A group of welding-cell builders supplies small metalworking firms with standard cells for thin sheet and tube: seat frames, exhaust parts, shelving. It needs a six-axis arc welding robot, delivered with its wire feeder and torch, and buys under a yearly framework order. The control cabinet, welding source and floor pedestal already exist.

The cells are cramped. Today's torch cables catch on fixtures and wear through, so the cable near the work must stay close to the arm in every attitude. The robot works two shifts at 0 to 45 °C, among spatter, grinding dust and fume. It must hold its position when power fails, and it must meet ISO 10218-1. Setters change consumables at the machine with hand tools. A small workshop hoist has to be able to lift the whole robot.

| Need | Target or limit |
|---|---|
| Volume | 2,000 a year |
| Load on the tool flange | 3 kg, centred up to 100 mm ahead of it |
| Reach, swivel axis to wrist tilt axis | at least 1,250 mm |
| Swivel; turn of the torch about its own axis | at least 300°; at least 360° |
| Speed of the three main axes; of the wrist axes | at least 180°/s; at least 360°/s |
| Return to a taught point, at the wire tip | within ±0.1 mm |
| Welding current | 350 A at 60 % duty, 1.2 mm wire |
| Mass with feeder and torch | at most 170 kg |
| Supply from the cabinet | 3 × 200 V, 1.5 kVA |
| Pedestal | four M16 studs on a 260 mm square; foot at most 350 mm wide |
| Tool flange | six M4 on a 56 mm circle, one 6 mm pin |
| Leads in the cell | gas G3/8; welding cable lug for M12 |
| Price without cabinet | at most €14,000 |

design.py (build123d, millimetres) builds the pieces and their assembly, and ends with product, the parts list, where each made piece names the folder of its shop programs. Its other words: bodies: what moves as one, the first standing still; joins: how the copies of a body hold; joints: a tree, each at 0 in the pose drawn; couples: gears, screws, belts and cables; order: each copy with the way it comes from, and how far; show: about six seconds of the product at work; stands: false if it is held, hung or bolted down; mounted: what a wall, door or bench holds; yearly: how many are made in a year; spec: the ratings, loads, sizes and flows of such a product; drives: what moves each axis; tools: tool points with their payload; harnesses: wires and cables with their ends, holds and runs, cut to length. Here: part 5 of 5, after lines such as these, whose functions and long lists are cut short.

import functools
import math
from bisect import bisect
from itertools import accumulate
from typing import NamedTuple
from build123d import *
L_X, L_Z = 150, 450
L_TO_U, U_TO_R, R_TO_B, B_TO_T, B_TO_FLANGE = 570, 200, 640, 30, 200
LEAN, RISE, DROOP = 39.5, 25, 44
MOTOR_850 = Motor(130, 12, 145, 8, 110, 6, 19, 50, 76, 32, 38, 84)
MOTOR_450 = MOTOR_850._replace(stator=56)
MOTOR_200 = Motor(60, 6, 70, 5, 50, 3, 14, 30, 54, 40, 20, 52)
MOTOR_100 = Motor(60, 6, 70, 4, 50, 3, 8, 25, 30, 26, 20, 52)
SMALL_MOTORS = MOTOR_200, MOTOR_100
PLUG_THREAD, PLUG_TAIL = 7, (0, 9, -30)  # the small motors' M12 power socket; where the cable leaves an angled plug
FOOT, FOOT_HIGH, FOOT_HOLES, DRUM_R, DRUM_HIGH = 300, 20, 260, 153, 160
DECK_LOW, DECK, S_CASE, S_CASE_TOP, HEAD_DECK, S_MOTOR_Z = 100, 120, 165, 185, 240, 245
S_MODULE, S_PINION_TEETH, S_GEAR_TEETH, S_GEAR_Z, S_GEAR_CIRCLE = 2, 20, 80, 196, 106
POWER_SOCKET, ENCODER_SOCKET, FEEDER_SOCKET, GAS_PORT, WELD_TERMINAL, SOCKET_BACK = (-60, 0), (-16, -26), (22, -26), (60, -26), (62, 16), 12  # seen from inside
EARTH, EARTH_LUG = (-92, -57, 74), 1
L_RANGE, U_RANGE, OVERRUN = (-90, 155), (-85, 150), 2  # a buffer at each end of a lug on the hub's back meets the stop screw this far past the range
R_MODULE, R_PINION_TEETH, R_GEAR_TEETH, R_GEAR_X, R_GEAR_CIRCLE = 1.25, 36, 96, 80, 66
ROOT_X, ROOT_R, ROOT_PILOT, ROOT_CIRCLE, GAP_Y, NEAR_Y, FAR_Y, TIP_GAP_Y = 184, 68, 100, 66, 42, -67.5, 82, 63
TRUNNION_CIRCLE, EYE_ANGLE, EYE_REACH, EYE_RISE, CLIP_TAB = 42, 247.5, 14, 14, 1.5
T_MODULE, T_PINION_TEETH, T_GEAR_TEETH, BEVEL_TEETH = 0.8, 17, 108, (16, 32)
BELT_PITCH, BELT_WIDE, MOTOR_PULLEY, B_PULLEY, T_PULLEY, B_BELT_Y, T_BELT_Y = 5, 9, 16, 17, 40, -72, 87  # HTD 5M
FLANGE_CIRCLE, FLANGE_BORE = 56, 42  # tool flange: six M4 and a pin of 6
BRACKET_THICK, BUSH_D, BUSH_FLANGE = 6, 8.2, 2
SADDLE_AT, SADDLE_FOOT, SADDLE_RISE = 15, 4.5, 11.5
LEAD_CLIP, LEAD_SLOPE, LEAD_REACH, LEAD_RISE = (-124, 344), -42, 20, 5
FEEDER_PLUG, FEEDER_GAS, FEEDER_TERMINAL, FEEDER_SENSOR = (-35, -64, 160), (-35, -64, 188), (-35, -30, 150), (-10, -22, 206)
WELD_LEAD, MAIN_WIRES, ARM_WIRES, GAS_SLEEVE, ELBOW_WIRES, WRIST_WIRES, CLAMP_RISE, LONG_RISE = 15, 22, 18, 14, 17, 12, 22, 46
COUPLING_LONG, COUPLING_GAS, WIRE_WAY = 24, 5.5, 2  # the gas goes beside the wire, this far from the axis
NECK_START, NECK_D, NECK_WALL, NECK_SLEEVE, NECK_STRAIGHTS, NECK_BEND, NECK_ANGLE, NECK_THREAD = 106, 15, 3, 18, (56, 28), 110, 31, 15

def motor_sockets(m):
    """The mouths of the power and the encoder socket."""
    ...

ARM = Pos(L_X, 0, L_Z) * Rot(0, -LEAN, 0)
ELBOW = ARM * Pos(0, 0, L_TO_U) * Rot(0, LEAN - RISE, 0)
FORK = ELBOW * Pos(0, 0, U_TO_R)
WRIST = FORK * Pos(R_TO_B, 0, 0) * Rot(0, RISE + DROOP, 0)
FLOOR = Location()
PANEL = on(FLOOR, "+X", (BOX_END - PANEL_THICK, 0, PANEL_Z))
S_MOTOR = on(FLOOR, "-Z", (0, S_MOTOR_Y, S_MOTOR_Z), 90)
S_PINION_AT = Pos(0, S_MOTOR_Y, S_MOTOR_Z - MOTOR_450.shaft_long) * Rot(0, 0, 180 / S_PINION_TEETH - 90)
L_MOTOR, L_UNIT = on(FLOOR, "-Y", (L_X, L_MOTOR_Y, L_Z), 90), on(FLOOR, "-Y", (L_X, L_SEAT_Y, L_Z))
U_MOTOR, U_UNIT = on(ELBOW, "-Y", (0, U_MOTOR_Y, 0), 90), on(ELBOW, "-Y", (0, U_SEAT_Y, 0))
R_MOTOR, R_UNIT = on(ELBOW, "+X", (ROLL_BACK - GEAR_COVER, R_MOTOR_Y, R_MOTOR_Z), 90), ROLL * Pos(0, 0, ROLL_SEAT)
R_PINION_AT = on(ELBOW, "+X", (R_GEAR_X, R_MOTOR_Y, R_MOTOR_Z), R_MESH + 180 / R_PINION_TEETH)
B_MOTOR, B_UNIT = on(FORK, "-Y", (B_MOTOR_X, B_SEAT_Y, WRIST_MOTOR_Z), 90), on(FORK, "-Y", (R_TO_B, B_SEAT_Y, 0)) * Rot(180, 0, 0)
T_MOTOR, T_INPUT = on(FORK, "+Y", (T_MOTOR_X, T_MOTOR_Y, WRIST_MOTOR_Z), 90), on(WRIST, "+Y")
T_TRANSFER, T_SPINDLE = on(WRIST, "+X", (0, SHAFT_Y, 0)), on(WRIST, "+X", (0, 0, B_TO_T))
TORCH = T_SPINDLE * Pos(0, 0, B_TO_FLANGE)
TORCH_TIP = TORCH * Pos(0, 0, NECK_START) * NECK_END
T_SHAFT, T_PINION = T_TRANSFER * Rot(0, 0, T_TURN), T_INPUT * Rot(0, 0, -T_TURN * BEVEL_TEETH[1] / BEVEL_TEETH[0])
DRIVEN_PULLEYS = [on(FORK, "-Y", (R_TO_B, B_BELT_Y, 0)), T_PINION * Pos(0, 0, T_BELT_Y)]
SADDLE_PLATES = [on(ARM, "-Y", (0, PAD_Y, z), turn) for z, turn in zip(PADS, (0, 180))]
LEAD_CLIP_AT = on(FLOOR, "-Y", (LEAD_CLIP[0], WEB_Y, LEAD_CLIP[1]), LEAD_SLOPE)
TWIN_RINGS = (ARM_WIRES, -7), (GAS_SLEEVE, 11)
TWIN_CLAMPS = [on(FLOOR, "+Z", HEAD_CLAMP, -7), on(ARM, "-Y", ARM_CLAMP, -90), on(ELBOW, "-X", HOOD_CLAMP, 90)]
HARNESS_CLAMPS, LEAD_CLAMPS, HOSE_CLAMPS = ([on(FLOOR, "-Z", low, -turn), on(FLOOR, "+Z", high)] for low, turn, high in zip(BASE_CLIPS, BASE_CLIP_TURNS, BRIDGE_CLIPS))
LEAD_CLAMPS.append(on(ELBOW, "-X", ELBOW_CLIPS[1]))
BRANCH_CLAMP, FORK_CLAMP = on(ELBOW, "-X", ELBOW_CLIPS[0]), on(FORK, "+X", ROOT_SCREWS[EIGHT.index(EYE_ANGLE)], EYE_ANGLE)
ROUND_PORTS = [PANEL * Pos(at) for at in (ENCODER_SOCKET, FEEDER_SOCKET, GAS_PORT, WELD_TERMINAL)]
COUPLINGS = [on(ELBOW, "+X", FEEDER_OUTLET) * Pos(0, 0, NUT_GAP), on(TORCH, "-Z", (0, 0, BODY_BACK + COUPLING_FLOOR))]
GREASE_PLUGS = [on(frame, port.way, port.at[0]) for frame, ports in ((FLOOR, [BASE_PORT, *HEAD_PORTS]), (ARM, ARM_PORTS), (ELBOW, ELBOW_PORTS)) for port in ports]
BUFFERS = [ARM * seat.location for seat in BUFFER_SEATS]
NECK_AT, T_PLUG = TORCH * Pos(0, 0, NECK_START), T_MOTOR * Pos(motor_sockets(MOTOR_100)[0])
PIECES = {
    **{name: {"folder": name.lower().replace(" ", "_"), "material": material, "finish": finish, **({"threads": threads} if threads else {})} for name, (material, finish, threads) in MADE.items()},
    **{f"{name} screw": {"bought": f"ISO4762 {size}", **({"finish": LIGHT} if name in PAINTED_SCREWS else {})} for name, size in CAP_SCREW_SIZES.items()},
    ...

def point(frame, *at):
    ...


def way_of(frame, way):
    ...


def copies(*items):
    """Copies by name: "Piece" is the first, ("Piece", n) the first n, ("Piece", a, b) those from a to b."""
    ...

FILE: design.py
def nth(k, *names):
    return [(name, k, k) for name in names]


def motor_case(watts, k):
    return nth(k, *(f"Motor {watts} {part}" for part in ("housing", "stator", "brake", "encoder")))


def motor(watts, k):
    return motor_case(watts, k) + nth(k, f"Motor {watts} rotor")


def both_rings(name, k=1):
    return nth(k, f"{name} inner", f"{name} outer")


def put(frame, way, travel, *items):
    return {"put": [items[0]] if items[0][0] == "@" else copies(*items), "from": way_of(frame, way), "travel": travel}


def group(name, first, *steps):
    return {"group": name, "steps": [{"put": copies(*first)}, *steps]}


def hinge(name, fixed, moving, frame, way="+Z", low=None, high=None, now=0):
    return {"name": name, "type": "hinge", "on": fixed, "moves": moving, "at": point(frame, 0, 0, 0), "axis": way_of(frame, way), **({"range": [low - now, high - now]} if low else {})}


def couple(follows, drive, ratio, first, second, **more):
    return {"follows": follows, "drive": drive, "ratio": ratio, "between": [first, second], **more}


def drive(joint, watts, k, rated, peak, speed, **more):
    return {"joint": joint, "by": [f"Motor {watts} stator-{k}", f"Motor {watts} rotor-{k}"], "rated": rated, "peak": peak, "speed": speed, "brake": True, **more}


S_CLAMPS = "Harness clamp", "Hose clamp", "Lead clamp"
PULLEY_FIXING = "Pulley key", "Shaft end washer", "Shaft end screw"
SENSOR = "Shock sensor", "Sensor boot", "Sensor lining", "Sensor core", "Contact band"
FEEDER = ["Feeder body", "Feeder block", "Feeder gear case", "Feeder motor", "Feed rolls"]
BODIES = {
    "base": copies("Base"),
    "head": copies("Turning head", "S reducer case", ("S case screw", 8), "Centre bearing outer", "S seal", "Stop dog", "Dog screw", "Stop screw", "Stop washer", *motor_case(450, 1), *motor_case(850, 1), ("Large motor screw", 8),
                   "Side cover", ("Side cover screw", 3), "Lead bracket", ("Lead bracket screw", 2), "Lead clip", "Lead clip screw", "Twin clamp", *nth(2, *S_CLAMPS),
                   "L reducer case", ("L case screw", 12), "Input seal", ("Grease plug", 2, 3), ("Hole plug", 13, 15)),
    "lower arm": copies("Lower arm", "L reducer carrier", ("L carrier screw", 9), "U reducer carrier", ("U carrier screw", 9), ("Grease plug", 4, 5), ("Saddle plate", 2), ("Saddle plate screw", 4), ("Saddle", 2),
                        ("Saddle screw", 4), *nth(2, "Twin clamp"), "L dowel", ("L carrier washer", 9), "U dowel", ("U carrier washer", 9), ("Stop buffer", 4), ("Buffer screw", 4)),
    "elbow": copies("Elbow housing", "U reducer case", ("U case screw", 12), *motor_case(450, 2), ("Large motor screw", 9, 12), *nth(2, "Input seal"), "Branch clamp", *nth(3, "Twin clamp", "Lead clamp"),
                    "Feeder bracket", ("Feeder bracket screw", 2), "Feeder insulator", ("Feeder bush", 4), ("Feeder screw", 4), *FEEDER, ("Feeder motor screw", 2), ("Feed roll screw", 4), "Feeder coupling",
                    "Roll cover", ("Roll cover screw", 2), "Feeder O-ring", "Wire way O-ring", "Coupling boot",
                    "R reducer case", ("R case screw", 8), "Gear cover", ("Gear cover screw", 7), ("Gear cover dowel", 2), "Tube seal", "R seal", *nth(2, "Stop screw", "Stop washer"),
                    *motor_case(200, 1), ("R motor screw", 4), ("Grease plug", 6, 8), ("Hole plug", 16, 18)),
    "upper arm": copies("Fork", "R reducer output", "Roll hub", ("Roll hub screw", 8), "Roll tube", "Roll tube O-ring", ("Fork screw", 8), "Wrist wire clamp", *motor_case(100, 1), *motor_case(100, 2),
                        ("Wrist motor screw", 8), ("Motor plate", 2), ("Motor plate screw", 8), "B belt", "T belt", "B belt cover", "T belt cover", ("Belt cover screw", 19), "B reducer case", ("B case screw", 8),
                        *nth(2, "Thin bearing outer"), "Roll tube grommet", "Roll dowel", "Motor box plug", "Angled plug", ("Hole plug", 8), "Hatch plate", ("Hatch screw", 2)),
    "wrist": copies("Wrist housing", "B reducer output", "Wrist dowel", ("Wrist screw", 6), "Side sealing cap", "End sealing cap", "Trunnion", ("Trunnion screw", 4), *nth(2, "Thin bearing inner"), "Thin bearing outer",
                    ("Input bearing outer", 2), "Rear shaft bearing outer", "Front shaft bearing outer", "Spindle shim", "Flange bearing outer", "Wrist cap", ("Wrist cap screw", 4)),
    "flange": copies("Spindle", "Thin bearing inner", "Flange bearing inner", "Flange pin", "Torch flange", "Torch insulator", ("Torch screw", 6), "Torch body", "Torch coupling", "Torch nut",
                     "Torch stem", "Stem screw", ("Torch bush", 2), "Torch circlip", "Torch body O-ring", *nth(2, "Wire way O-ring"), *SENSOR, "Sensor O-ring", "Sensor screw", "Neck O-ring",
                     "Neck clamp", "Neck clamp screw", "Torch neck", "Neck sleeve", "Liner", "Tip holder", "Contact tip", "Nozzle bush", "Nozzle holder", "Nozzle"),
    "S input": copies("S reducer sleeve", "S centre gear", ("Centre gear screw", 6), "Centre bearing inner"),
    "S rotor": copies("Motor 450 rotor", "S pinion", "S pinion screw"),
    "L rotor": copies("Motor 850 rotor", "L input gear", "Input gear screw"),
    "U rotor": copies(*nth(2, "Motor 450 rotor", "Input gear screw"), "U input gear"),
    "R input": copies("R wave generator", "R gear", ("R gear screw", 6)),
    "R rotor": copies("Motor 200 rotor", "R pinion", "R pinion screw"),
    "B input": copies("B wave generator", "B pulley", *PULLEY_FIXING),
    "B rotor": copies("Motor 100 rotor", "Motor pulley", "Pulley screw"),
    "T transfer": copies("Transfer shaft", "Bevel wheel", "Bevel wheel shim", "Bevel wheel washer", "Bevel wheel screw", "Rear shaft bearing inner", "Front shaft bearing inner", "Circlip"),
    "T input": copies("T input shaft", "Bevel pinion", "Bevel pinion shim", "Bevel pinion screw", ("Input bearing inner", 2), "Input bearing spacer", "Pulley spacer", "T pulley", *nth(2, *PULLEY_FIXING)),
    "T rotor": copies(*nth(2, "Motor 100 rotor", "Motor pulley", "Pulley screw")),
}
JOINTS = [
    hinge("S", "base", "head", Pos(0, 0, S_CASE), "+Z", -170, 170),
    hinge("L", "head", "lower arm", ARM, "+Y", *L_RANGE, -LEAN),  # the ranges are the controller's; S, L and U have buffered stops just past them
    hinge("U", "lower arm", "elbow", ELBOW, "-Y", *U_RANGE, RISE - LEAN),  # between the two castings; the controller counts U from level, down to -175
    hinge("R", "elbow", "upper arm", FORK * Pos(ROOT_X, 0, 0), "+X", -150, 150),
    hinge("B", "upper arm", "wrist", WRIST, "-Y", -45, 180, 90 - RISE - DROOP),
    hinge("T", "wrist", "flange", TORCH, "+Z", -200, 200),
    *[hinge(name, fixed, name, frame) for name, fixed, frame in (
        ("S input", "head", Pos(0, 0, S_GEAR_Z)), ("S rotor", "head", S_PINION_AT), ("L rotor", "head", L_MOTOR), ("U rotor", "elbow", U_MOTOR), ("R input", "elbow", R_UNIT), ("R rotor", "elbow", R_MOTOR),
        ("B input", "upper arm", DRIVEN_PULLEYS[0]), ("B rotor", "upper arm", B_MOTOR), ("T transfer", "wrist", T_TRANSFER), ("T input", "wrist", DRIVEN_PULLEYS[1]), ("T rotor", "upper arm", T_MOTOR))],
]
COUPLES = [
    couple("S input", "S", 32.5, "S reducer sleeve-1", "S reducer carrier-1", unit=True),
    couple("S rotor", "S input", -S_GEAR_TEETH / S_PINION_TEETH, "S pinion-1", "S centre gear-1"),
    couple("L rotor", "L", -121, "L input gear-1", "L reducer carrier-1", unit=True),
    couple("U rotor", "U", -105, "U input gear-1", "U reducer carrier-1", unit=True),
    couple("R input", "R", -30, "R wave generator-1", "R reducer output-1", unit=True),
    couple("R rotor", "R input", -R_GEAR_TEETH / R_PINION_TEETH, "R pinion-1", "R gear-1"),
    couple("B input", "B", -80, "B wave generator-1", "B reducer output-1", unit=True),
    couple("B rotor", "B input", B_PULLEY / MOTOR_PULLEY, "Motor pulley-1", "B pulley-1", belt="B belt-1"),
    couple("T transfer", "T", -T_GEAR_TEETH / T_PINION_TEETH, "Transfer shaft-1", "Spindle-1"),
    couple("T input", "T transfer", -BEVEL_TEETH[1] / BEVEL_TEETH[0], "Bevel pinion-1", "Bevel wheel-1"),
    couple("T rotor", "T input", T_PULLEY / MOTOR_PULLEY, "Motor pulley-2", "T pulley-1", belt="T belt-1"),  # to hold T still, this motor also turns with B
]
PRESSED = [
    ("S seal-1", "Turning head-1"), ("Input seal-1", "Turning head-1"), ("Input seal-2", "Elbow housing-1"), ("R seal-1", "Elbow housing-1"), ("Tube seal-1", "Gear cover-1"),
    ("Side sealing cap-1", "Wrist housing-1"), ("End sealing cap-1", "Wrist housing-1"), ("Motor box plug-1", "Fork-1"), ("Tube grommet-1", "Cable tube-1"), ("Roll tube grommet-1", "Roll tube-1"),
    ("Terminal boot-1", "Terminal insulator-1"), ("Coupling boot-1", "Feeder coupling-1"),
    ("Centre bearing inner-1", "S centre gear-1"), ("Thin bearing inner-1", "Spindle-1"), ("Thin bearing inner-2", "Trunnion-1"), ("Flange bearing inner-1", "Spindle-1"),
    *[(f"Input bearing inner-{k}", "T input shaft-1") for k in (1, 2)], *[(f"{end} shaft bearing inner-1", "Transfer shaft-1") for end in ("Rear", "Front")],
    ("Roll tube-1", "Roll hub-1"), ("Flange pin-1", "Spindle-1"), ("L dowel-1", "L reducer carrier-1"), ("U dowel-1", "U reducer carrier-1"), ("Roll dowel-1", "Roll hub-1"),
    ("Wrist dowel-1", "Wrist housing-1"), ("Stop pin sleeve-1", "Stop pin-1"), *[(f"Gear cover dowel-{k}", "Elbow housing-1") for k in (1, 2)],
    *[(plug, f"{piece}-1") for piece, *span in (("Fork", 1, 8), ("Base", 9, 12), ("Turning head", 13, 15), ("Elbow housing", 16, 18)) for plug in copies(("Hole plug", *span))],
]
BONDED = [("Centre bearing outer-1", "Turning head-1"), ("Thin bearing outer-1", "Wrist housing-1"), ("Thin bearing outer-2", "Fork-1"), ("Flange bearing outer-1", "Wrist cap-1")]
PLUGS_IN = [put(place, "+Z", 15, *nth(k, "Grease plug")) for k, place in enumerate(GREASE_PLUGS, 1)]
ORDER = [
    {"put": ["Base-1"]},
    put(FLOOR, "+Z", 70, "Box screw", ("Hole plug", 9, 12)),
    put(FLOOR, "+Z", 60, "Cable tube"),
    put(FLOOR, "+Z", 140, "Cable tube O-ring"),
    group("S reducer", ["S reducer case", "S reducer carrier", "S reducer sleeve"], put(FLOOR, "+Z", 20, "S centre gear"), put(FLOOR, "+Z", 40, ("Centre gear screw", 6)),
          put(FLOOR, "+Z", 20, *both_rings("Centre bearing"))),
    group("head", ["Turning head"], put(FLOOR, "-Z", 90, "S seal"), put(FLOOR, "-Z", 80, "@S reducer"), put(FLOOR, "-Z", 70, ("S case screw", 8))),
    put(FLOOR, "+Z", 140, "@head"),
    put(FLOOR, "-Z", 140, ("S carrier screw", 8)),
    put(FLOOR, "+Z", 30, "Tube grommet", ("Hole plug", 13, 15)),
    put(FLOOR, "-Z", 20, *S_CLAMPS, "Earth lock washer"),
    put(FLOOR, "-Z", 20, "Earth screw"),
    put(FLOOR, "+Z", 100, "Stop pin"),
    put(FLOOR, "+Z", 70, "Stop pin washer"),
    put(FLOOR, "+Z", 70, "Stop pin screw", "Stop pin sleeve"),
    put(FLOOR, "+X", 40, "Stop dog"),
    put(FLOOR, "-Z", 40, "Dog screw"),
    put(FLOOR, "+Z", 30, ("Anchor stud", 4)),
    *[put(FLOOR, "+Z", 40, (f"Anchor {piece}", k, k + 1)) for k in (1, 3) for piece in ("washer", "nut")],
    put(FLOOR, "+Y", 20, "Lead bracket"),
    put(FLOOR, "+Y", 20, ("Lead bracket screw", 2)),
    put(FLOOR, "-Y", 20, "Lead clip"),
    put(FLOOR, "-Y", 20, "Lead clip screw"),
    put(FLOOR, "+Z", 20, "Twin clamp", *nth(2, *S_CLAMPS)),
    group("S motor", motor(450, 1), put(FLOOR, "-Z", 40, "S pinion"), put(S_PINION_AT, "-X", 20, "S pinion screw")),
    put(FLOOR, "+Z", 360, "@S motor"),
    put(FLOOR, "+Z", 40, ("Large motor screw", 4)),
    put(FLOOR, "+Y", 40, "Input seal"),
    put(FLOOR, "-Y", 120, "L reducer case", "L reducer carrier"),
    put(FLOOR, "-Y", 60, ("L case screw", 12)),
    group("L motor", motor(850, 1), put(FLOOR, "-Y", 60, "L input gear"), put(FLOOR, "-Y", 50, "Input gear screw")),
    put(FLOOR, "+Y", 120, "@L motor"),
    put(FLOOR, "+Y", 40, ("Large motor screw", 5, 8)),
    put(FLOOR, "-Y", 30, "L dowel", "Stop washer"),
    put(FLOOR, "-Y", 40, "Stop screw"),
    group("lower arm", ["Lower arm"], *[put(place, "+Z", 70, *nth(k, piece)) for k, place in enumerate(BUFFERS, 1) for piece in ("Stop buffer", "Buffer screw")]),
    put(FLOOR, "-Y", 100, "@lower arm"),
    put(FLOOR, "-Y", 80, ("L carrier washer", 9)),
    put(FLOOR, "-Y", 120, ("L carrier screw", 9)),
    *PLUGS_IN[:3],
    put(FLOOR, "-Y", 80, *nth(2, "Twin clamp")),
    put(FLOOR, "-Y", 20, ("Saddle plate", 2)),
    put(FLOOR, "-Y", 20, ("Saddle plate screw", 4)),
    put(FLOOR, "-Y", 20, ("Saddle", 2)),
    put(FLOOR, "-Y", 30, ("Saddle screw", 4)),
    group("U motor", motor(450, 2), put(FLOOR, "-Y", 60, "U input gear"), put(FLOOR, "-Y", 50, *nth(2, "Input gear screw"))),
    group("R motor", motor(200, 1), put(ELBOW, "+X", 30, "R pinion"), put(R_PINION_AT, "+X", 20, "R pinion screw")),
    group("gear cover", ["Gear cover"], put(ELBOW, "+X", 20, "Tube seal"), put(ELBOW, "-X", 20, "Branch clamp", *nth(3, "Lead clamp"))),
    group("elbow", ["Elbow housing"], put(FLOOR, "+Y", 40, *nth(2, "Input seal")), put(FLOOR, "-Y", 180, "U reducer case", "U reducer carrier"), put(FLOOR, "-Y", 60, ("U case screw", 12)),
          put(FLOOR, "+Y", 220, "@U motor"), put(FLOOR, "+Y", 40, ("Large motor screw", 9, 12)), put(ELBOW, "-X", 120, "R reducer case", "R reducer output", "R wave generator"),
          put(ELBOW, "-X", 70, ("R case screw", 8)), put(ELBOW, "-X", 40, "R gear"), put(ELBOW, "-X", 40, ("R gear screw", 6)), put(ELBOW, "-X", 20, ("Gear cover dowel", 2)),
          put(ELBOW, "-X", 40, "@gear cover"), put(ELBOW, "-X", 30, ("Gear cover screw", 7)), put(ELBOW, "+X", 20, "R seal", ("Hole plug", 16, 18)), put(ELBOW, "-X", 90, *nth(3, "Twin clamp")),
          put(FLOOR, "-Y", 30, "U dowel", *nth(2, "Stop washer")), put(FLOOR, "-Y", 40, *nth(2, "Stop screw"))),
    put(FLOOR, "+Y", 140, "@elbow"),
    put(FLOOR, "-Y", 70, ("U carrier washer", 9)),
    put(FLOOR, "-Y", 110, ("U carrier screw", 9)),
    put(ELBOW, "-X", 50, "@R motor"),
    put(ELBOW, "-X", 30, ("R motor screw", 4)),
    group("roll hub", ["Roll hub"], put(FORK, "+X", 20, "Roll tube O-ring"), put(FORK, "+X", 140, "Roll tube")),
    put(FORK, "+X", 140, "@roll hub"),
    put(FORK, "+X", 50, "Roll dowel", ("Roll hub screw", 8)),
    put(FORK, "-X", 20, "Roll tube grommet"),
    PLUGS_IN[-1],
    put(FORK, "+X", 30, "Fork"),
    {"put": ["Wrist wire clamp-1"], "path": [way_of(FORK, move) for move in ((8, 0, 0), (0, 0, 25), (40, 0, 0), (0, 0, 80))]},
    put(FORK, "+X", 30, ("Fork screw", 8)),
    put(FORK, "+X", 20, "Motor box plug"),
    put(FORK, "-Y", 30, ("Hole plug", 4)),
    put(FORK, "+Y", 45, ("Hole plug", 5, 8)),
    group("transfer shaft", ["Transfer shaft"], put(WRIST, "+X", 40, *both_rings("Front shaft bearing")), put(WRIST, "+X", 40, "Circlip")),
    group("spindle", ["Spindle"], put(WRIST, "-X", 20, *both_rings("Thin bearing")), put(WRIST, "+X", 30, *both_rings("Flange bearing")), put(WRIST, "+X", 20, "Flange pin")),
    group("input shaft", ["T input shaft"], put(WRIST, "-Y", 20, "Bevel pinion shim"), put(WRIST, "-Y", 20, "Bevel pinion"), put(T_PINION, "+X", 10, "Bevel pinion screw"),
          put(WRIST, "+Y", 40, *both_rings("Input bearing"))),
    group("trunnion", ["Trunnion"], put(WRIST, "-Y", 50, "@input shaft"), put(WRIST, "+Y", 30, "Input bearing spacer"), put(WRIST, "+Y", 30, *both_rings("Input bearing", 2)),
          put(WRIST, "-Y", 30, *both_rings("Thin bearing", 2))),
    group("wrist housing", ["Wrist housing"], put(WRIST, "-Y", 15, "Wrist dowel")),
    put(WRIST, "+X", 140, "@wrist housing"),
    put(FORK, "-Y", 40, "B reducer case", "B reducer output", "B wave generator"),
    put(FORK, "-Y", 30, ("B case screw", 8)),
    put(FORK, "+Y", 140, ("Wrist screw", 6)),
    put(FORK, "+Y", 80, "Side sealing cap"),
    put(WRIST, "+X", 190, "@transfer shaft"),
    put(WRIST, "-X", 70, *both_rings("Rear shaft bearing")),
    put(WRIST, "-X", 70, "Bevel wheel shim"),
    put(WRIST, "-X", 70, "Bevel wheel"),
    put(WRIST, "-X", 70, "Bevel wheel washer"),
    put(WRIST, "-X", 70, "Bevel wheel screw"),
    put(FORK, "+Y", 50, "@trunnion"),
    put(FORK, "+Y", 40, ("Trunnion screw", 4)),
    put(WRIST, "-X", 40, "End sealing cap"),
    put(FORK, "+Y", 30, "Pulley spacer"),
    put(WRIST, "+X", 80, "@spindle"),
    group("wrist cap", ["Wrist cap"], put(WRIST, "-X", 20, "Spindle shim")),
    put(WRIST, "+X", 40, "@wrist cap"),
    put(WRIST, "+X", 30, ("Wrist cap screw", 4)),
    *[step for k, (name, place) in enumerate((("B", B_MOTOR), ("T", T_MOTOR))) for step in (
        group(f"{name} motor", motor(100, k + 1), put(place, "+Z", 30, *nth(k + 1, "Motor plate")), put(place, "-Z", 20, ("Wrist motor screw", 4 * k + 1, 4 * k + 4)),
              put(place, "+Z", 30, *nth(k + 1, "Motor pulley")), put(place, "+X", 15, *nth(k + 1, "Pulley screw")), *[put(place, "+Y", 15, "Angled plug")] * (name == "T")),
        put(place, "+Z", 110, f"@{name} motor"),
        put(place, "+Z", 30, ("Motor plate screw", 4 * k + 1, 4 * k + 4)),
        put(place, "+Z", 15, *nth(k + 1, "Pulley key")),
        put(place, "+Z", 30, f"{name} pulley"),
        put(place, "+Z", 15, *nth(k + 1, "Shaft end washer")),
        put(place, "+Z", 20, *nth(k + 1, "Shaft end screw")),
        {"put": [f"{name} belt-1"], "in_place": "wound"})],  # an endless belt, laid over the pulleys and drawn tight by sliding the motor plate
    put(FORK, "-Y", 30, "Hatch plate"),
    put(FORK, "-Y", 30, ("Hatch screw", 2)),
    *[group(f"{side.lower()} coupling", [f"{side} coupling"], put(place, "-Z", 15, *nth(k, "Wire way O-ring"))) for k, (side, place) in enumerate(zip(("Feeder", "Torch"), COUPLINGS), 1)],
    group("feeder", FEEDER, put(ELBOW, "-Z", 110, ("Feeder motor screw", 2)), put(ELBOW, "+Y", 30, ("Feed roll screw", 4)),
          put(ELBOW, "-Z", 20, "Feeder insulator"), put(ELBOW, "-Z", 20, "Feeder bracket"), put(ELBOW, "-Z", 20, ("Feeder bush", 4)), put(ELBOW, "-Z", 30, ("Feeder screw", 4)),
          put(ELBOW, "+Y", 40, "Roll cover"), put(ELBOW, "+Y", 20, ("Roll cover screw", 2)), put(ELBOW, "+X", 20, "Feeder O-ring"), put(ELBOW, "+X", 20, "@feeder coupling"), put(ELBOW, "+X", 30, "Coupling boot")),
    put(ELBOW, "-X", 130, "@feeder"),
    put(ELBOW, "-Y", 25, ("Feeder bracket screw", 2)),
    group("torch body", ["Torch body"], put(TORCH, "-Z", 15, "Torch body O-ring"), put(TORCH, "+Z", 90, "Torch bush"), put(TORCH, "+Z", 90, "Torch stem"),
          put(TORCH, "+Z", 40, *nth(2, "Torch bush")), put(TORCH, "+Z", 20, "Torch circlip")),
    group("torch mount", ["Torch insulator"], put(TORCH, "-Z", 100, "@torch body"), put(TORCH, "+Z", 70, "Torch nut"), put(TORCH, "-X", 30, "Stem screw"), put(TORCH, "-Z", 20, "@torch coupling")),
    put(TORCH, "+Z", 20, "Torch flange"),
    put(TORCH, "+Z", 40, "@torch mount"),  # the torch cable is drawn out through the spindle and coupled first
    put(TORCH, "+Z", 50, ("Torch screw", 6)),
    group("sensor", SENSOR, put(TORCH, "-Z", 30, "Sensor O-ring")),
    put(TORCH, "+Z", 40, "@sensor"),
    put(TORCH, "-X", 20, "Sensor screw"),
    put(TORCH, "+Z", 40, "Neck O-ring"),
    put(TORCH, "+Z", 30, "Neck clamp"),
    group("neck", ["Torch neck"], {"put": ["Neck sleeve-1"], "along": "Torch neck-1"}),
    put(TORCH, "+Z", 50, "@neck"),
    put(TORCH, "-X", 25, "Neck clamp screw"),
    put(TORCH_TIP, "+Z", 20, "Tip holder"),
    {"put": ["Liner-1"], "in_place": "threaded"},
    put(TORCH_TIP, "+Z", 20, "Contact tip"),
    group("nozzle", ["Nozzle holder"], put(TORCH_TIP, "-Z", 20, "Nozzle bush"), put(TORCH_TIP, "+Z", 20, "Nozzle")),
    put(TORCH_TIP, "+Z", 100, "@nozzle"),
    *PLUGS_IN[3:-1],
    group("panel", ["Connector panel"], put(PANEL, "-Z", 20, "Power socket", ("Signal socket", 2), "Gas port", "Welding terminal", "Terminal insulator"), put(PANEL, "+Z", 20, ("Port nut", 3)),
          put(PANEL, "+Z", 20, ("Board spacer", 4)), put(PANEL, "-Z", 20, ("Socket screw", 4), ("Spacer screw", 4), ("Terminal screw", 4)), put(PANEL, "+Z", 20, "Encoder board"), put(PANEL, "+Z", 20, ("Board screw", 4))),
    put(PANEL, "-Z", 50, "@panel"),
    put(PANEL, "-Z", 20, ("Panel screw", 6)),
    *[put(PANEL, "-Z", 40, f"Terminal {piece}") for piece in ("washer", "nut", "boot")],
    put(FLOOR, "-Z", 20, "Base cover"),
    put(FLOOR, "-Z", 20, ("Base cover screw", 4)),
    put(FLOOR, "-Y", 90, "Side cover"),
    put(FLOOR, "-Y", 20, ("Side cover screw", 3)),
    put(FORK, "-Y", 20, "B belt cover"),
    put(FORK, "-Y", 30, ("Belt cover screw", 10)),
    put(FORK, "+Y", 20, "T belt cover"),
    put(FORK, "+Y", 30, ("Belt cover screw", 11, 19)),
]


def over_seam(x, y, z):
    """Joint values that bring B to a point with the nozzle upright."""
    out, up, upper = math.hypot(x, y) - L_X, z - L_Z, math.hypot(R_TO_B, U_TO_R)
    far = math.hypot(out, up)
    lean = math.atan2(out, up) - math.acos((far ** 2 + L_TO_U ** 2 - upper ** 2) / (2 * far * L_TO_U))
    rise = math.degrees(math.atan2(up - L_TO_U * math.cos(lean), out - L_TO_U * math.sin(lean)) - math.atan2(U_TO_R, R_TO_B))
    lean = math.degrees(lean) + LEAN
    return {name: round(v, 1) for name, v in (("S", math.degrees(math.atan2(y, x))), ("L", lean), ("U", rise - RISE + lean), ("B", DROOP + NECK_ANGLE - 90 + RISE - rise))}


SHOW = [
    {"move": over_seam(900, -350, 850), "seconds": 1.2},
    {"move": over_seam(900, -350, 740), "seconds": 0.4},
    *[{"move": over_seam(900, y, 740), "seconds": 0.4, "steady": True} for y in (-175, 0, 175, 350)],
    {"move": {**over_seam(650, 600, 950), "R": 80, "T": -110}, "seconds": 1},
    {"move": {**over_seam(650, 600, 1200), "R": 80, "T": -110}, "seconds": 0.8, "steady": True},
    {"move": {**over_seam(800, -300, 1100), "R": -80, "T": 110}, "seconds": 1.2},
    {"move": dict.fromkeys("SLURBT", 0), "seconds": 1},
]


# Wiring
def end(copy, by, frame, at, out, **more):
    return {"on": copy, "by": by, "at": point(frame, *at), "out": way_of(frame, out), **more}


def clamp(copy, frame, at=(0, 0, CLAMP_RISE), along="+X"):
    return {"by": copy, "at": point(frame, *at), "along": way_of(frame, along)}


def covered(*via, cover="sleeve"):
    return {"via": list(via), "cover": cover}


def led(frame, *points):
    return [point(frame, *at) for at in points]


def twin_holds(ring):
    return {name: clamp(f"Twin clamp-{k}", place, (0, TWIN_RINGS[ring][1], CLAMP_RISE)) for k, (name, place) in enumerate(zip(("head", "arm", "hood"), TWIN_CLAMPS), 1)}


def swivel_holds(piece, places):
    return {name: clamp(f"{piece}-{k}", place) for k, (name, place) in enumerate(zip(("base", "bridge", "elbow"), places), 1)}


def motor_ends(axis, watts, k, m, place, leaves):
    plugs = zip(("power", "encoder"), ("housing",) * 2 if m in SMALL_MOTORS else ("brake", "encoder"), ("M12 power 6", "M8 8") if m in SMALL_MOTORS else ("M17 6", "M12 8"), motor_sockets(m))
    return {f"{axis} {name}": end(f"Motor {watts} {part}-{k}", by, place, at, "+Y", row=way_of(place, "+X" if m in SMALL_MOTORS else "+Z"), keyed="axis labels",
                                  **({"exit": way_of(place, leaves)} if leaves else {})) for name, part, by, at in plugs}


def motor_cable(k, axis, watts):
    kind, d, amps, brake_amps = {850: ("6x1", 8, 6.9, 0.42), 450: ("6x0.5", 6.4, 3.8, 0.42), 200: ("6x0.34", 5.4, 1.6, 0.3), 100: ("6x0.34", 5.4, 0.9, 0.25)}[watts]
    cores = zip(("U", "V", "W", "PE", "BRAKE+", "BRAKE-"), ("red", "white", "blue", "green-yellow", "orange", "black"), (amps, amps, amps, 0, brake_amps, brake_amps))
    return {"kind": f"{kind} robot cable 600 V", "d": d, "from": "power", "to": f"{axis} power",
            "cores": [[net if net == "PE" else f"{axis}_{net}", str(6 * k + pin), str(pin), colour, amps] for pin, (net, colour, amps) in enumerate(cores, 1)]}


def encoder_nets(axis):
    """The screen is FG, which the encoder board's spacers join to the panel."""
    return "+5V", "GND", "VBAT", "GND", f"{axis}_DATA+", f"{axis}_DATA-", "FG"


def encoder_cable(k, axis):
    cores = zip(encoder_nets(axis), ("red", "black", "orange", "brown", "blue", "white", "screen"), (0.15, 0.15, 0.001, 0.001, 0.02, 0.02, 0))
    return {"kind": "6x0.08 twisted pairs screened robot cable", "d": 3.6, "from": f"J{k // 3 + 1}", "to": f"{axis} encoder",
            "cores": [[net, str(7 * (k % 3) + pin), str(pin), colour, amps] for pin, (net, colour, amps) in enumerate(cores, 1)]}


def feeder_cable(d, first_pin, *cores):
    return {"kind": f"{len(cores)}x0.14 twisted pairs screened robot cable", "d": d, "from": "socket", "to": "feeder",
            "cores": [[net, str(pin), str(pin), colour, 0.05] for pin, (net, colour) in enumerate((*cores, ("FG", "screen")), first_pin)]}


AXIS_MOTORS = {  # watts, copy, sizes, place, and the way that angled plugs point
    "S": (450, 1, MOTOR_450, S_MOTOR, "+X"), "L": (850, 1, MOTOR_850, L_MOTOR, "-X"), "U": (450, 2, MOTOR_450, U_MOTOR, "+X"),
    "R": (200, 1, MOTOR_200, R_MOTOR, None), "B": (100, 1, MOTOR_100, B_MOTOR, None), "T": (100, 2, MOTOR_100, T_MOTOR, "-Z"),
}
CABINET_NETS = ["+5V", "GND", "+5V", "GND", *(net for axis in reversed(AXIS_MOTORS) for net in encoder_nets(axis)[4:6]), "FG", "FG"]
FEEDER_CORES = [("FEED+", "AWG20 flex red", 3.4), ("FEED-", "AWG20 flex black", 3.4), ("VALVE+", "AWG22 flex orange", 0.3), ("VALVE-", "AWG22 flex brown", 0.3),
                *[(f"USER_{k}", "AWG22 flex grey", 0.5) for k in range(1, 7)]]
INSIDE = 0, 0, SOCKET_BACK
RIBBED = "black spiral"

# Supply rails; the controller's cabinet (3 x 200 V, 1.5 kVA) holds all sources and drivers, and its stop circuit cuts the amplifiers and drops the brakes
#   200 V three-phase, one servo amplifier an axis: S 3.8 A (11 peak), L 6.9 A (17), U 3.8 A (11), R 1.6 A (5.3), B and T 0.9 A (2.9); power socket, motor harness
#   24 V 2.1 A, brake supply with one output an axis: 0.42 A for S, L and U, 0.3 A for R, 0.25 A for B and T; power socket, motor harness
#   5 V 0.9 A, encoder supply, and a data pair from each encoder to its amplifier; first signal socket, encoder link, encoder board, motor harness
#   3.6 V under 1 mA, lithium cell on the encoder board: keeps the encoders' turn counts while the cabinet is off
#   24 V 3.7 A from the welder's feed drive: feed motor and gas valve; the shock sensor goes to the stop input; second signal socket, feeder line,
#     and from the feeder's sensor socket a twisted pair along the torch cable
#   Welding current 350 A at 60 % (270 A without end) from the welder: welding terminal, welding lead, torch cable; it returns through the work
HARNESSES = [
    {"name": "Motor harness", "after": "Wrist cap screw-4",
     "ends": {"power": end("Connector panel-1", "heavy-duty 40", PANEL * Pos(POWER_SOCKET), INSIDE, "+Z", drawn="Power socket-1", amps=16, fitted_in_place=True),
              "earth": end("Earth screw-1", "ring M8", FLOOR, EARTH, "-X", row=[0, 0, -1]),
              **{ref: {"board": "Encoder board-1", "ref": ref, "keyed": "axis labels"} for ref in ("J1", "J2")},
              **{name: plug for axis, motor_of in AXIS_MOTORS.items() for name, plug in motor_ends(axis, *motor_of).items()},
              "T power": end("Motor 100 housing-2", "M12 power 6", T_PLUG, PLUG_TAIL, "-Z", drawn="Angled plug-1", keyed="axis labels")},
     "holds": {**swivel_holds("Harness clamp", HARNESS_CLAMPS), **twin_holds(0), "elbow": clamp("Branch clamp-1", BRANCH_CLAMP, (0, 0, LONG_RISE)),
               "fork": clamp("Wrist wire clamp-1", FORK_CLAMP, (-EYE_REACH, 0, EYE_RISE), "+Z")},
     "runs": [["power", 200, [-190, -72, 56], [-140, -66, 40], "earth"], ["power", 225, [-186, -48, 62], [-136, 2, 52], "base"], ["J1", 200, [-170, -8, 80], "base"], ["J2", 195, [-170, 8, 78], "base"],
              covered("base", 660, [-40, 62, 44], [10, 68, 32], [56, 52, 24], [70, 16, 28], [48, -4, 48], [22, 2, 82], [13, 8, 120], [13, 9, 180], [13, 9, 250], [2, 16, 325], "bridge"),
              ["bridge", 120, [-92, 30, 345], "S power"], ["bridge", 105, [-84, 30, 358], "S encoder"],
              ["bridge", 255, [-84, 24, 378], [-50, 26, 406], [20, 50, 396], "L power"], ["bridge", 325, [-84, 18, 380], [-50, 20, 408], [20, 60, 404], [64, 124, 396], "L encoder"],
              covered("bridge", 258, [-92, 10, 340], [-94, -26, 304], [-60, -72, 282], [-42, -110, 295], "head"),
              covered("head", 782, [40, -135, 306], [88, -166, 324], [124, -178, 364], [136, -172, 423], *led(ARM, (-2, -166, 40), (-10, -156, 130), (-10, -148, 300)), "arm", cover=RIBBED),
              covered("arm", 288, *led(ELBOW, (4, -150, -6), (42, -146, 50), (86, -130, 98)), "hood", cover=RIBBED),
              covered("hood", 175, *led(ELBOW, (92, -126, 200), (56, -128, 214), (22, -112, 200)), "elbow"),
              ["elbow", 305, *led(ELBOW, (14, -20, 160), (-30, 40, 100), (-92, 86, 70)), "U power"], ["elbow", 330, *led(ELBOW, (20, -20, 156), (-20, 44, 92), (-66, 116, 76)), "U encoder"],
              ["elbow", 100, *led(ELBOW, (28, -44, 168)), "R power"], ["elbow", 108, *led(ELBOW, (32, -34, 174)), "R encoder"],
              covered("elbow", 375, *led(FORK, (20, -40, 22), (28, 0, 44), (32, 36, 24), (42, 22, -6), (72, 8, -10), (130, 0, -13), (190, -6, -14)), "fork"),
              ["fork", 100, *led(FORK, (232, -18, -36)), "B power"], ["fork", 105, *led(FORK, (236, -22, -36)), "B encoder"],
              ["fork", 82, *led(FORK, (230, -14, -22), (234, -14, -42)), "T power"], ["fork", 110, *led(FORK, (234, -10, -38), (232, 4, -64)), "T encoder"]],
     "wires": [["PE", "power.40", "earth.1", "1.5 mm2 green-yellow 600 V"]],
     "cables": [cable for k, (axis, (watts, *_)) in enumerate(AXIS_MOTORS.items()) for cable in (motor_cable(k, axis, watts), encoder_cable(k, axis))]},
    {"name": "Encoder link", "after": "Board screw-4",
     "ends": {"J3": {"board": "Encoder board-1", "ref": "J3"}, "socket": end("Connector panel-1", "M23 19", ROUND_PORTS[0], INSIDE, "+Z", drawn="Signal socket-1", keyed="insert coded at 0 degrees")},
     "runs": [covered("J3", 100, *led(PANEL, (6, -14, 50)), "socket", cover="twisted")],
     "wires": [[net, f"J3.{pin}", f"socket.{pin}", f"AWG26 flex {(('black', 'red'), ('white', 'blue'))[pin > 4][pin % 2]}", 0.02 if pin > 4 else 0.45] for pin, net in enumerate(CABINET_NETS, 1)]},
    {"name": "Feeder line", "after": "@nozzle",
     "ends": {"socket": end("Connector panel-1", "M23 19", ROUND_PORTS[1], INSIDE, "+Z", drawn="Signal socket-2", keyed="insert coded at 80 degrees", fitted_in_place=True),
              "gas in": end("Gas port-1", "fitting", ROUND_PORTS[2], INSIDE, "+Z"),
              "feeder": end("Feeder body-1", "Micro-Fit 2x9", ELBOW, FEEDER_PLUG, "+X", row=way_of(ELBOW, "+Z")), "valve": end("Feeder body-1", "fitting", ELBOW, FEEDER_GAS, "+X")},
     "holds": {**swivel_holds("Hose clamp", HOSE_CLAMPS), **twin_holds(1)},
     "runs": [covered("socket", 222, [-160, 28, 42], "base"), ["gas in", 216, [-160, 48, 42], "base"],
              covered("base", 840, [-20, 102, 46], [46, 92, 38], [96, 40, 32], [100, -26, 30], [60, -72, 32], [16, -56, 48], [8, -17, 120], [10, -15, 180], [12, -14, 270], [6, -28, 334], "bridge"),
              covered("bridge", 185, [-82, -38, 334], [-72, -54, 302], [-44, -80, 298], "head"),
              covered("head", 807, [50, -118, 310], [112, -164, 316], [144, -172, 362], [154, -168, 424], *led(ARM, (16, -162, 40), (10, -154, 130), (10, -146, 300)), "arm"),
              covered("arm", 300, *led(ELBOW, (22, -168, -20), (48, -174, 42), (88, -158, 98)), "hood"),
              covered("hood", 245, *led(ELBOW, (88, -150, 206), (40, -148, 212), (0, -110, 176)), "feeder"), ["hood", 260, *led(ELBOW, (90, -156, 214), (44, -154, 228), (4, -112, 214)), "valve"]],
     "wires": [[net, f"socket.{pin}", f"feeder.{pin}", wire, amps] for pin, (net, wire, amps) in enumerate(FEEDER_CORES, 1)],
     "cables": [{"kind": "black PU hose 8x5", "d": 8, "from": "gas in", "to": "valve"},
                feeder_cable(4.4, 11, ("TACHO_5V", "red"), ("TACHO_0V", "black"), ("TACHO_A", "blue"), ("TACHO_B", "white")), feeder_cable(3.8, 16, ("SHOCK_1", "yellow"), ("SHOCK_2", "violet"))]},
    {"name": "Welding lead", "after": "@nozzle",
     "ends": {"terminal": end("Welding terminal-1", "screw", ROUND_PORTS[3], INSIDE, "+Z", amps=350, mm2=95), "feeder": end("Feeder block-1", "screw", ELBOW, FEEDER_TERMINAL, "+X", amps=350, mm2=95)},
     "holds": {**swivel_holds("Lead clamp", LEAD_CLAMPS), "bracket": clamp("Lead clip-1", LEAD_CLIP_AT, (-LEAD_REACH, 0, LEAD_RISE), "+Z"),
               **{f"saddle {k}": clamp(f"Saddle-{k}", place, (0, SADDLE_AT, BRACKET_THICK + SADDLE_RISE), "+Y") for k, place in enumerate(SADDLE_PLATES, 1)}},
     "runs": [["terminal", 242, [-150, 68, 66], "base"],
              ["base", 880, [10, 120, 46], [74, 94, 36], [112, 32, 26], [104, -40, 22], [54, -82, 22], [4, -66, 36], [-12, -30, 74], [-12, -8, 120], [-10, -4, 180], [-2, -4, 270], [-4, -8, 328], "bridge"],
              ["bridge", 124, [-118, -20, 357], "bracket"],
              ["bracket", 580, [-136, -130, 340], [-100, -180, 316], [-22, -200, 317], [64, -207, 374], [89, -212, 446], "saddle 1"], ["saddle 1", 167, "saddle 2"],
              covered("saddle 2", 490, *led(ELBOW, (-6, -205, -126), (-27, -198, -58), (-29, -192, 1), (-12, -186, 61), (22, -172, 112), (38, -130, 152)), "elbow", cover="white spiral"),
              ["elbow", 100, *led(ELBOW, (24, -38, 156)), "feeder"]],
     "wires": [["WELD+", "terminal.1", "feeder.1", "95 mm2 silicone flex black", 270]]},
    {"name": "Torch cable", "after": "Feeder bracket screw-2",  # six loose strands lie round the wire's conduit and the gas hose, so that it bears the twist of R and T
     "ends": {"outlet": end("Feeder block-1", "mould", COUPLINGS[0], (0, 0, COUPLING_LONG), "+Z", drawn="Feeder coupling-1"),
              "torch": end("Torch body-1", "mould", COUPLINGS[1], (0, 0, COUPLING_LONG), "+Z", drawn="Torch coupling-1"),
              "plug": end("Feeder body-1", "M8 3", ELBOW, FEEDER_SENSOR, "+X"), "sensor": end("Shock sensor-1", "screw", TORCH, (0, -30, 60), "-Z", row=way_of(TORCH, "+X"), pitch=3)},
     "holds": {"join": {"at": point(FORK, 90, -2, 5), "along": way_of(FORK, "+X")}, "split": {"at": point(TORCH, 0, 0, -50), "along": way_of(TORCH, "+Z")}},
     "runs": [covered("outlet", 77, "join"), covered("join", 735, *led(FORK, (180, 0, 6), (380, 0, 4), (560, -4, 14), (650, -4, -14)), "split"), covered("split", 32, "torch"),
              covered("plug", 78, "join", cover="twisted"), covered("split", 150, *led(TORCH, (0, -17, -20), (0, -17, 8), (0, -30, 9.5), (0, -42, 12), (0, -42, 34)), "sensor", cover="twisted")],
     "wires": [*[["WELD+", "outlet.1", "torch.1", "10 mm2 silicone flex black", 45]] * 6,
               *[[f"SHOCK_{pin}", f"plug.{pin}", f"sensor.{pin}", "AWG26 PTFE flex white", 0.05] for pin in (1, 2)]],
     "cables": [{"kind": "black TPE-E hose 5x3.5 for the gas", "d": 5, "from": "outlet", "to": "torch"}, {"kind": "steel-lined hose 4.5x2 for the welding wire", "d": 4.5, "from": "outlet", "to": "torch"}]},
]

product = {
    "name": "Six-axis arc welding robot",
    "yearly": 2000,
    "pieces": PIECES,
    "bodies": BODIES,
    "joins": [*[[a, b, "press"] for a, b in PRESSED], *[[a, b, "glue"] for a, b in BONDED], ["Neck clamp-1", "Sensor lining-1", "clamp"], ["Sensor lining-1", "Torch neck-1", "clamp"]],
    "joints": JOINTS,
    "couples": COUPLES,
    # The motors' torque through the gearing, less its losses; B is held to what its reducer bears, and T to what its bevel gears bear
    "drives": [drive("S", 450, 1, 280, 860, 220), drive("L", 850, 1, 520, 1330, 200), drive("U", 450, 2, 240, 740, 220),
               drive("R", 200, 1, 28, 84, 410), drive("B", 100, 1, 18.5, 29, 410), drive("T", 100, 2, 9, 18, 610, **{"with": "B"})],
    "tools": [{"on": "Spindle-1", "at": point(TORCH, 0, 0, 0), "payload_kg": 3}],
    "order": ORDER,
    "show": SHOW,
    "stands": False,
    "harnesses": HARNESSES,
    "mounted": copies("Base", ("Anchor stud", 4)),  # the studs go on into the floor plate, and are drawn only down to its face
    "spec": {"grams": 136000, "volts": 200, "watts": 1500, "mates": [["Spindle-1", f"PCD {FLANGE_CIRCLE}"], ["Base-1", f"holes {FOOT_HOLES}"]],
             "flows": [{"of": "argon", "bar": 0.5, "in": point(COUPLINGS[0], -COUPLING_GAS, 0, -10), "out": point(COUPLINGS[0], COUPLING_GAS, 0, COUPLING_LONG - 2), "bore": 2},
                       {"of": "argon", "bar": 0.5, "in": point(COUPLINGS[1], COUPLING_GAS, 0, COUPLING_LONG - 2), "out": point(TORCH_TIP, 6, 0, 76), "bore": 2}]},
}
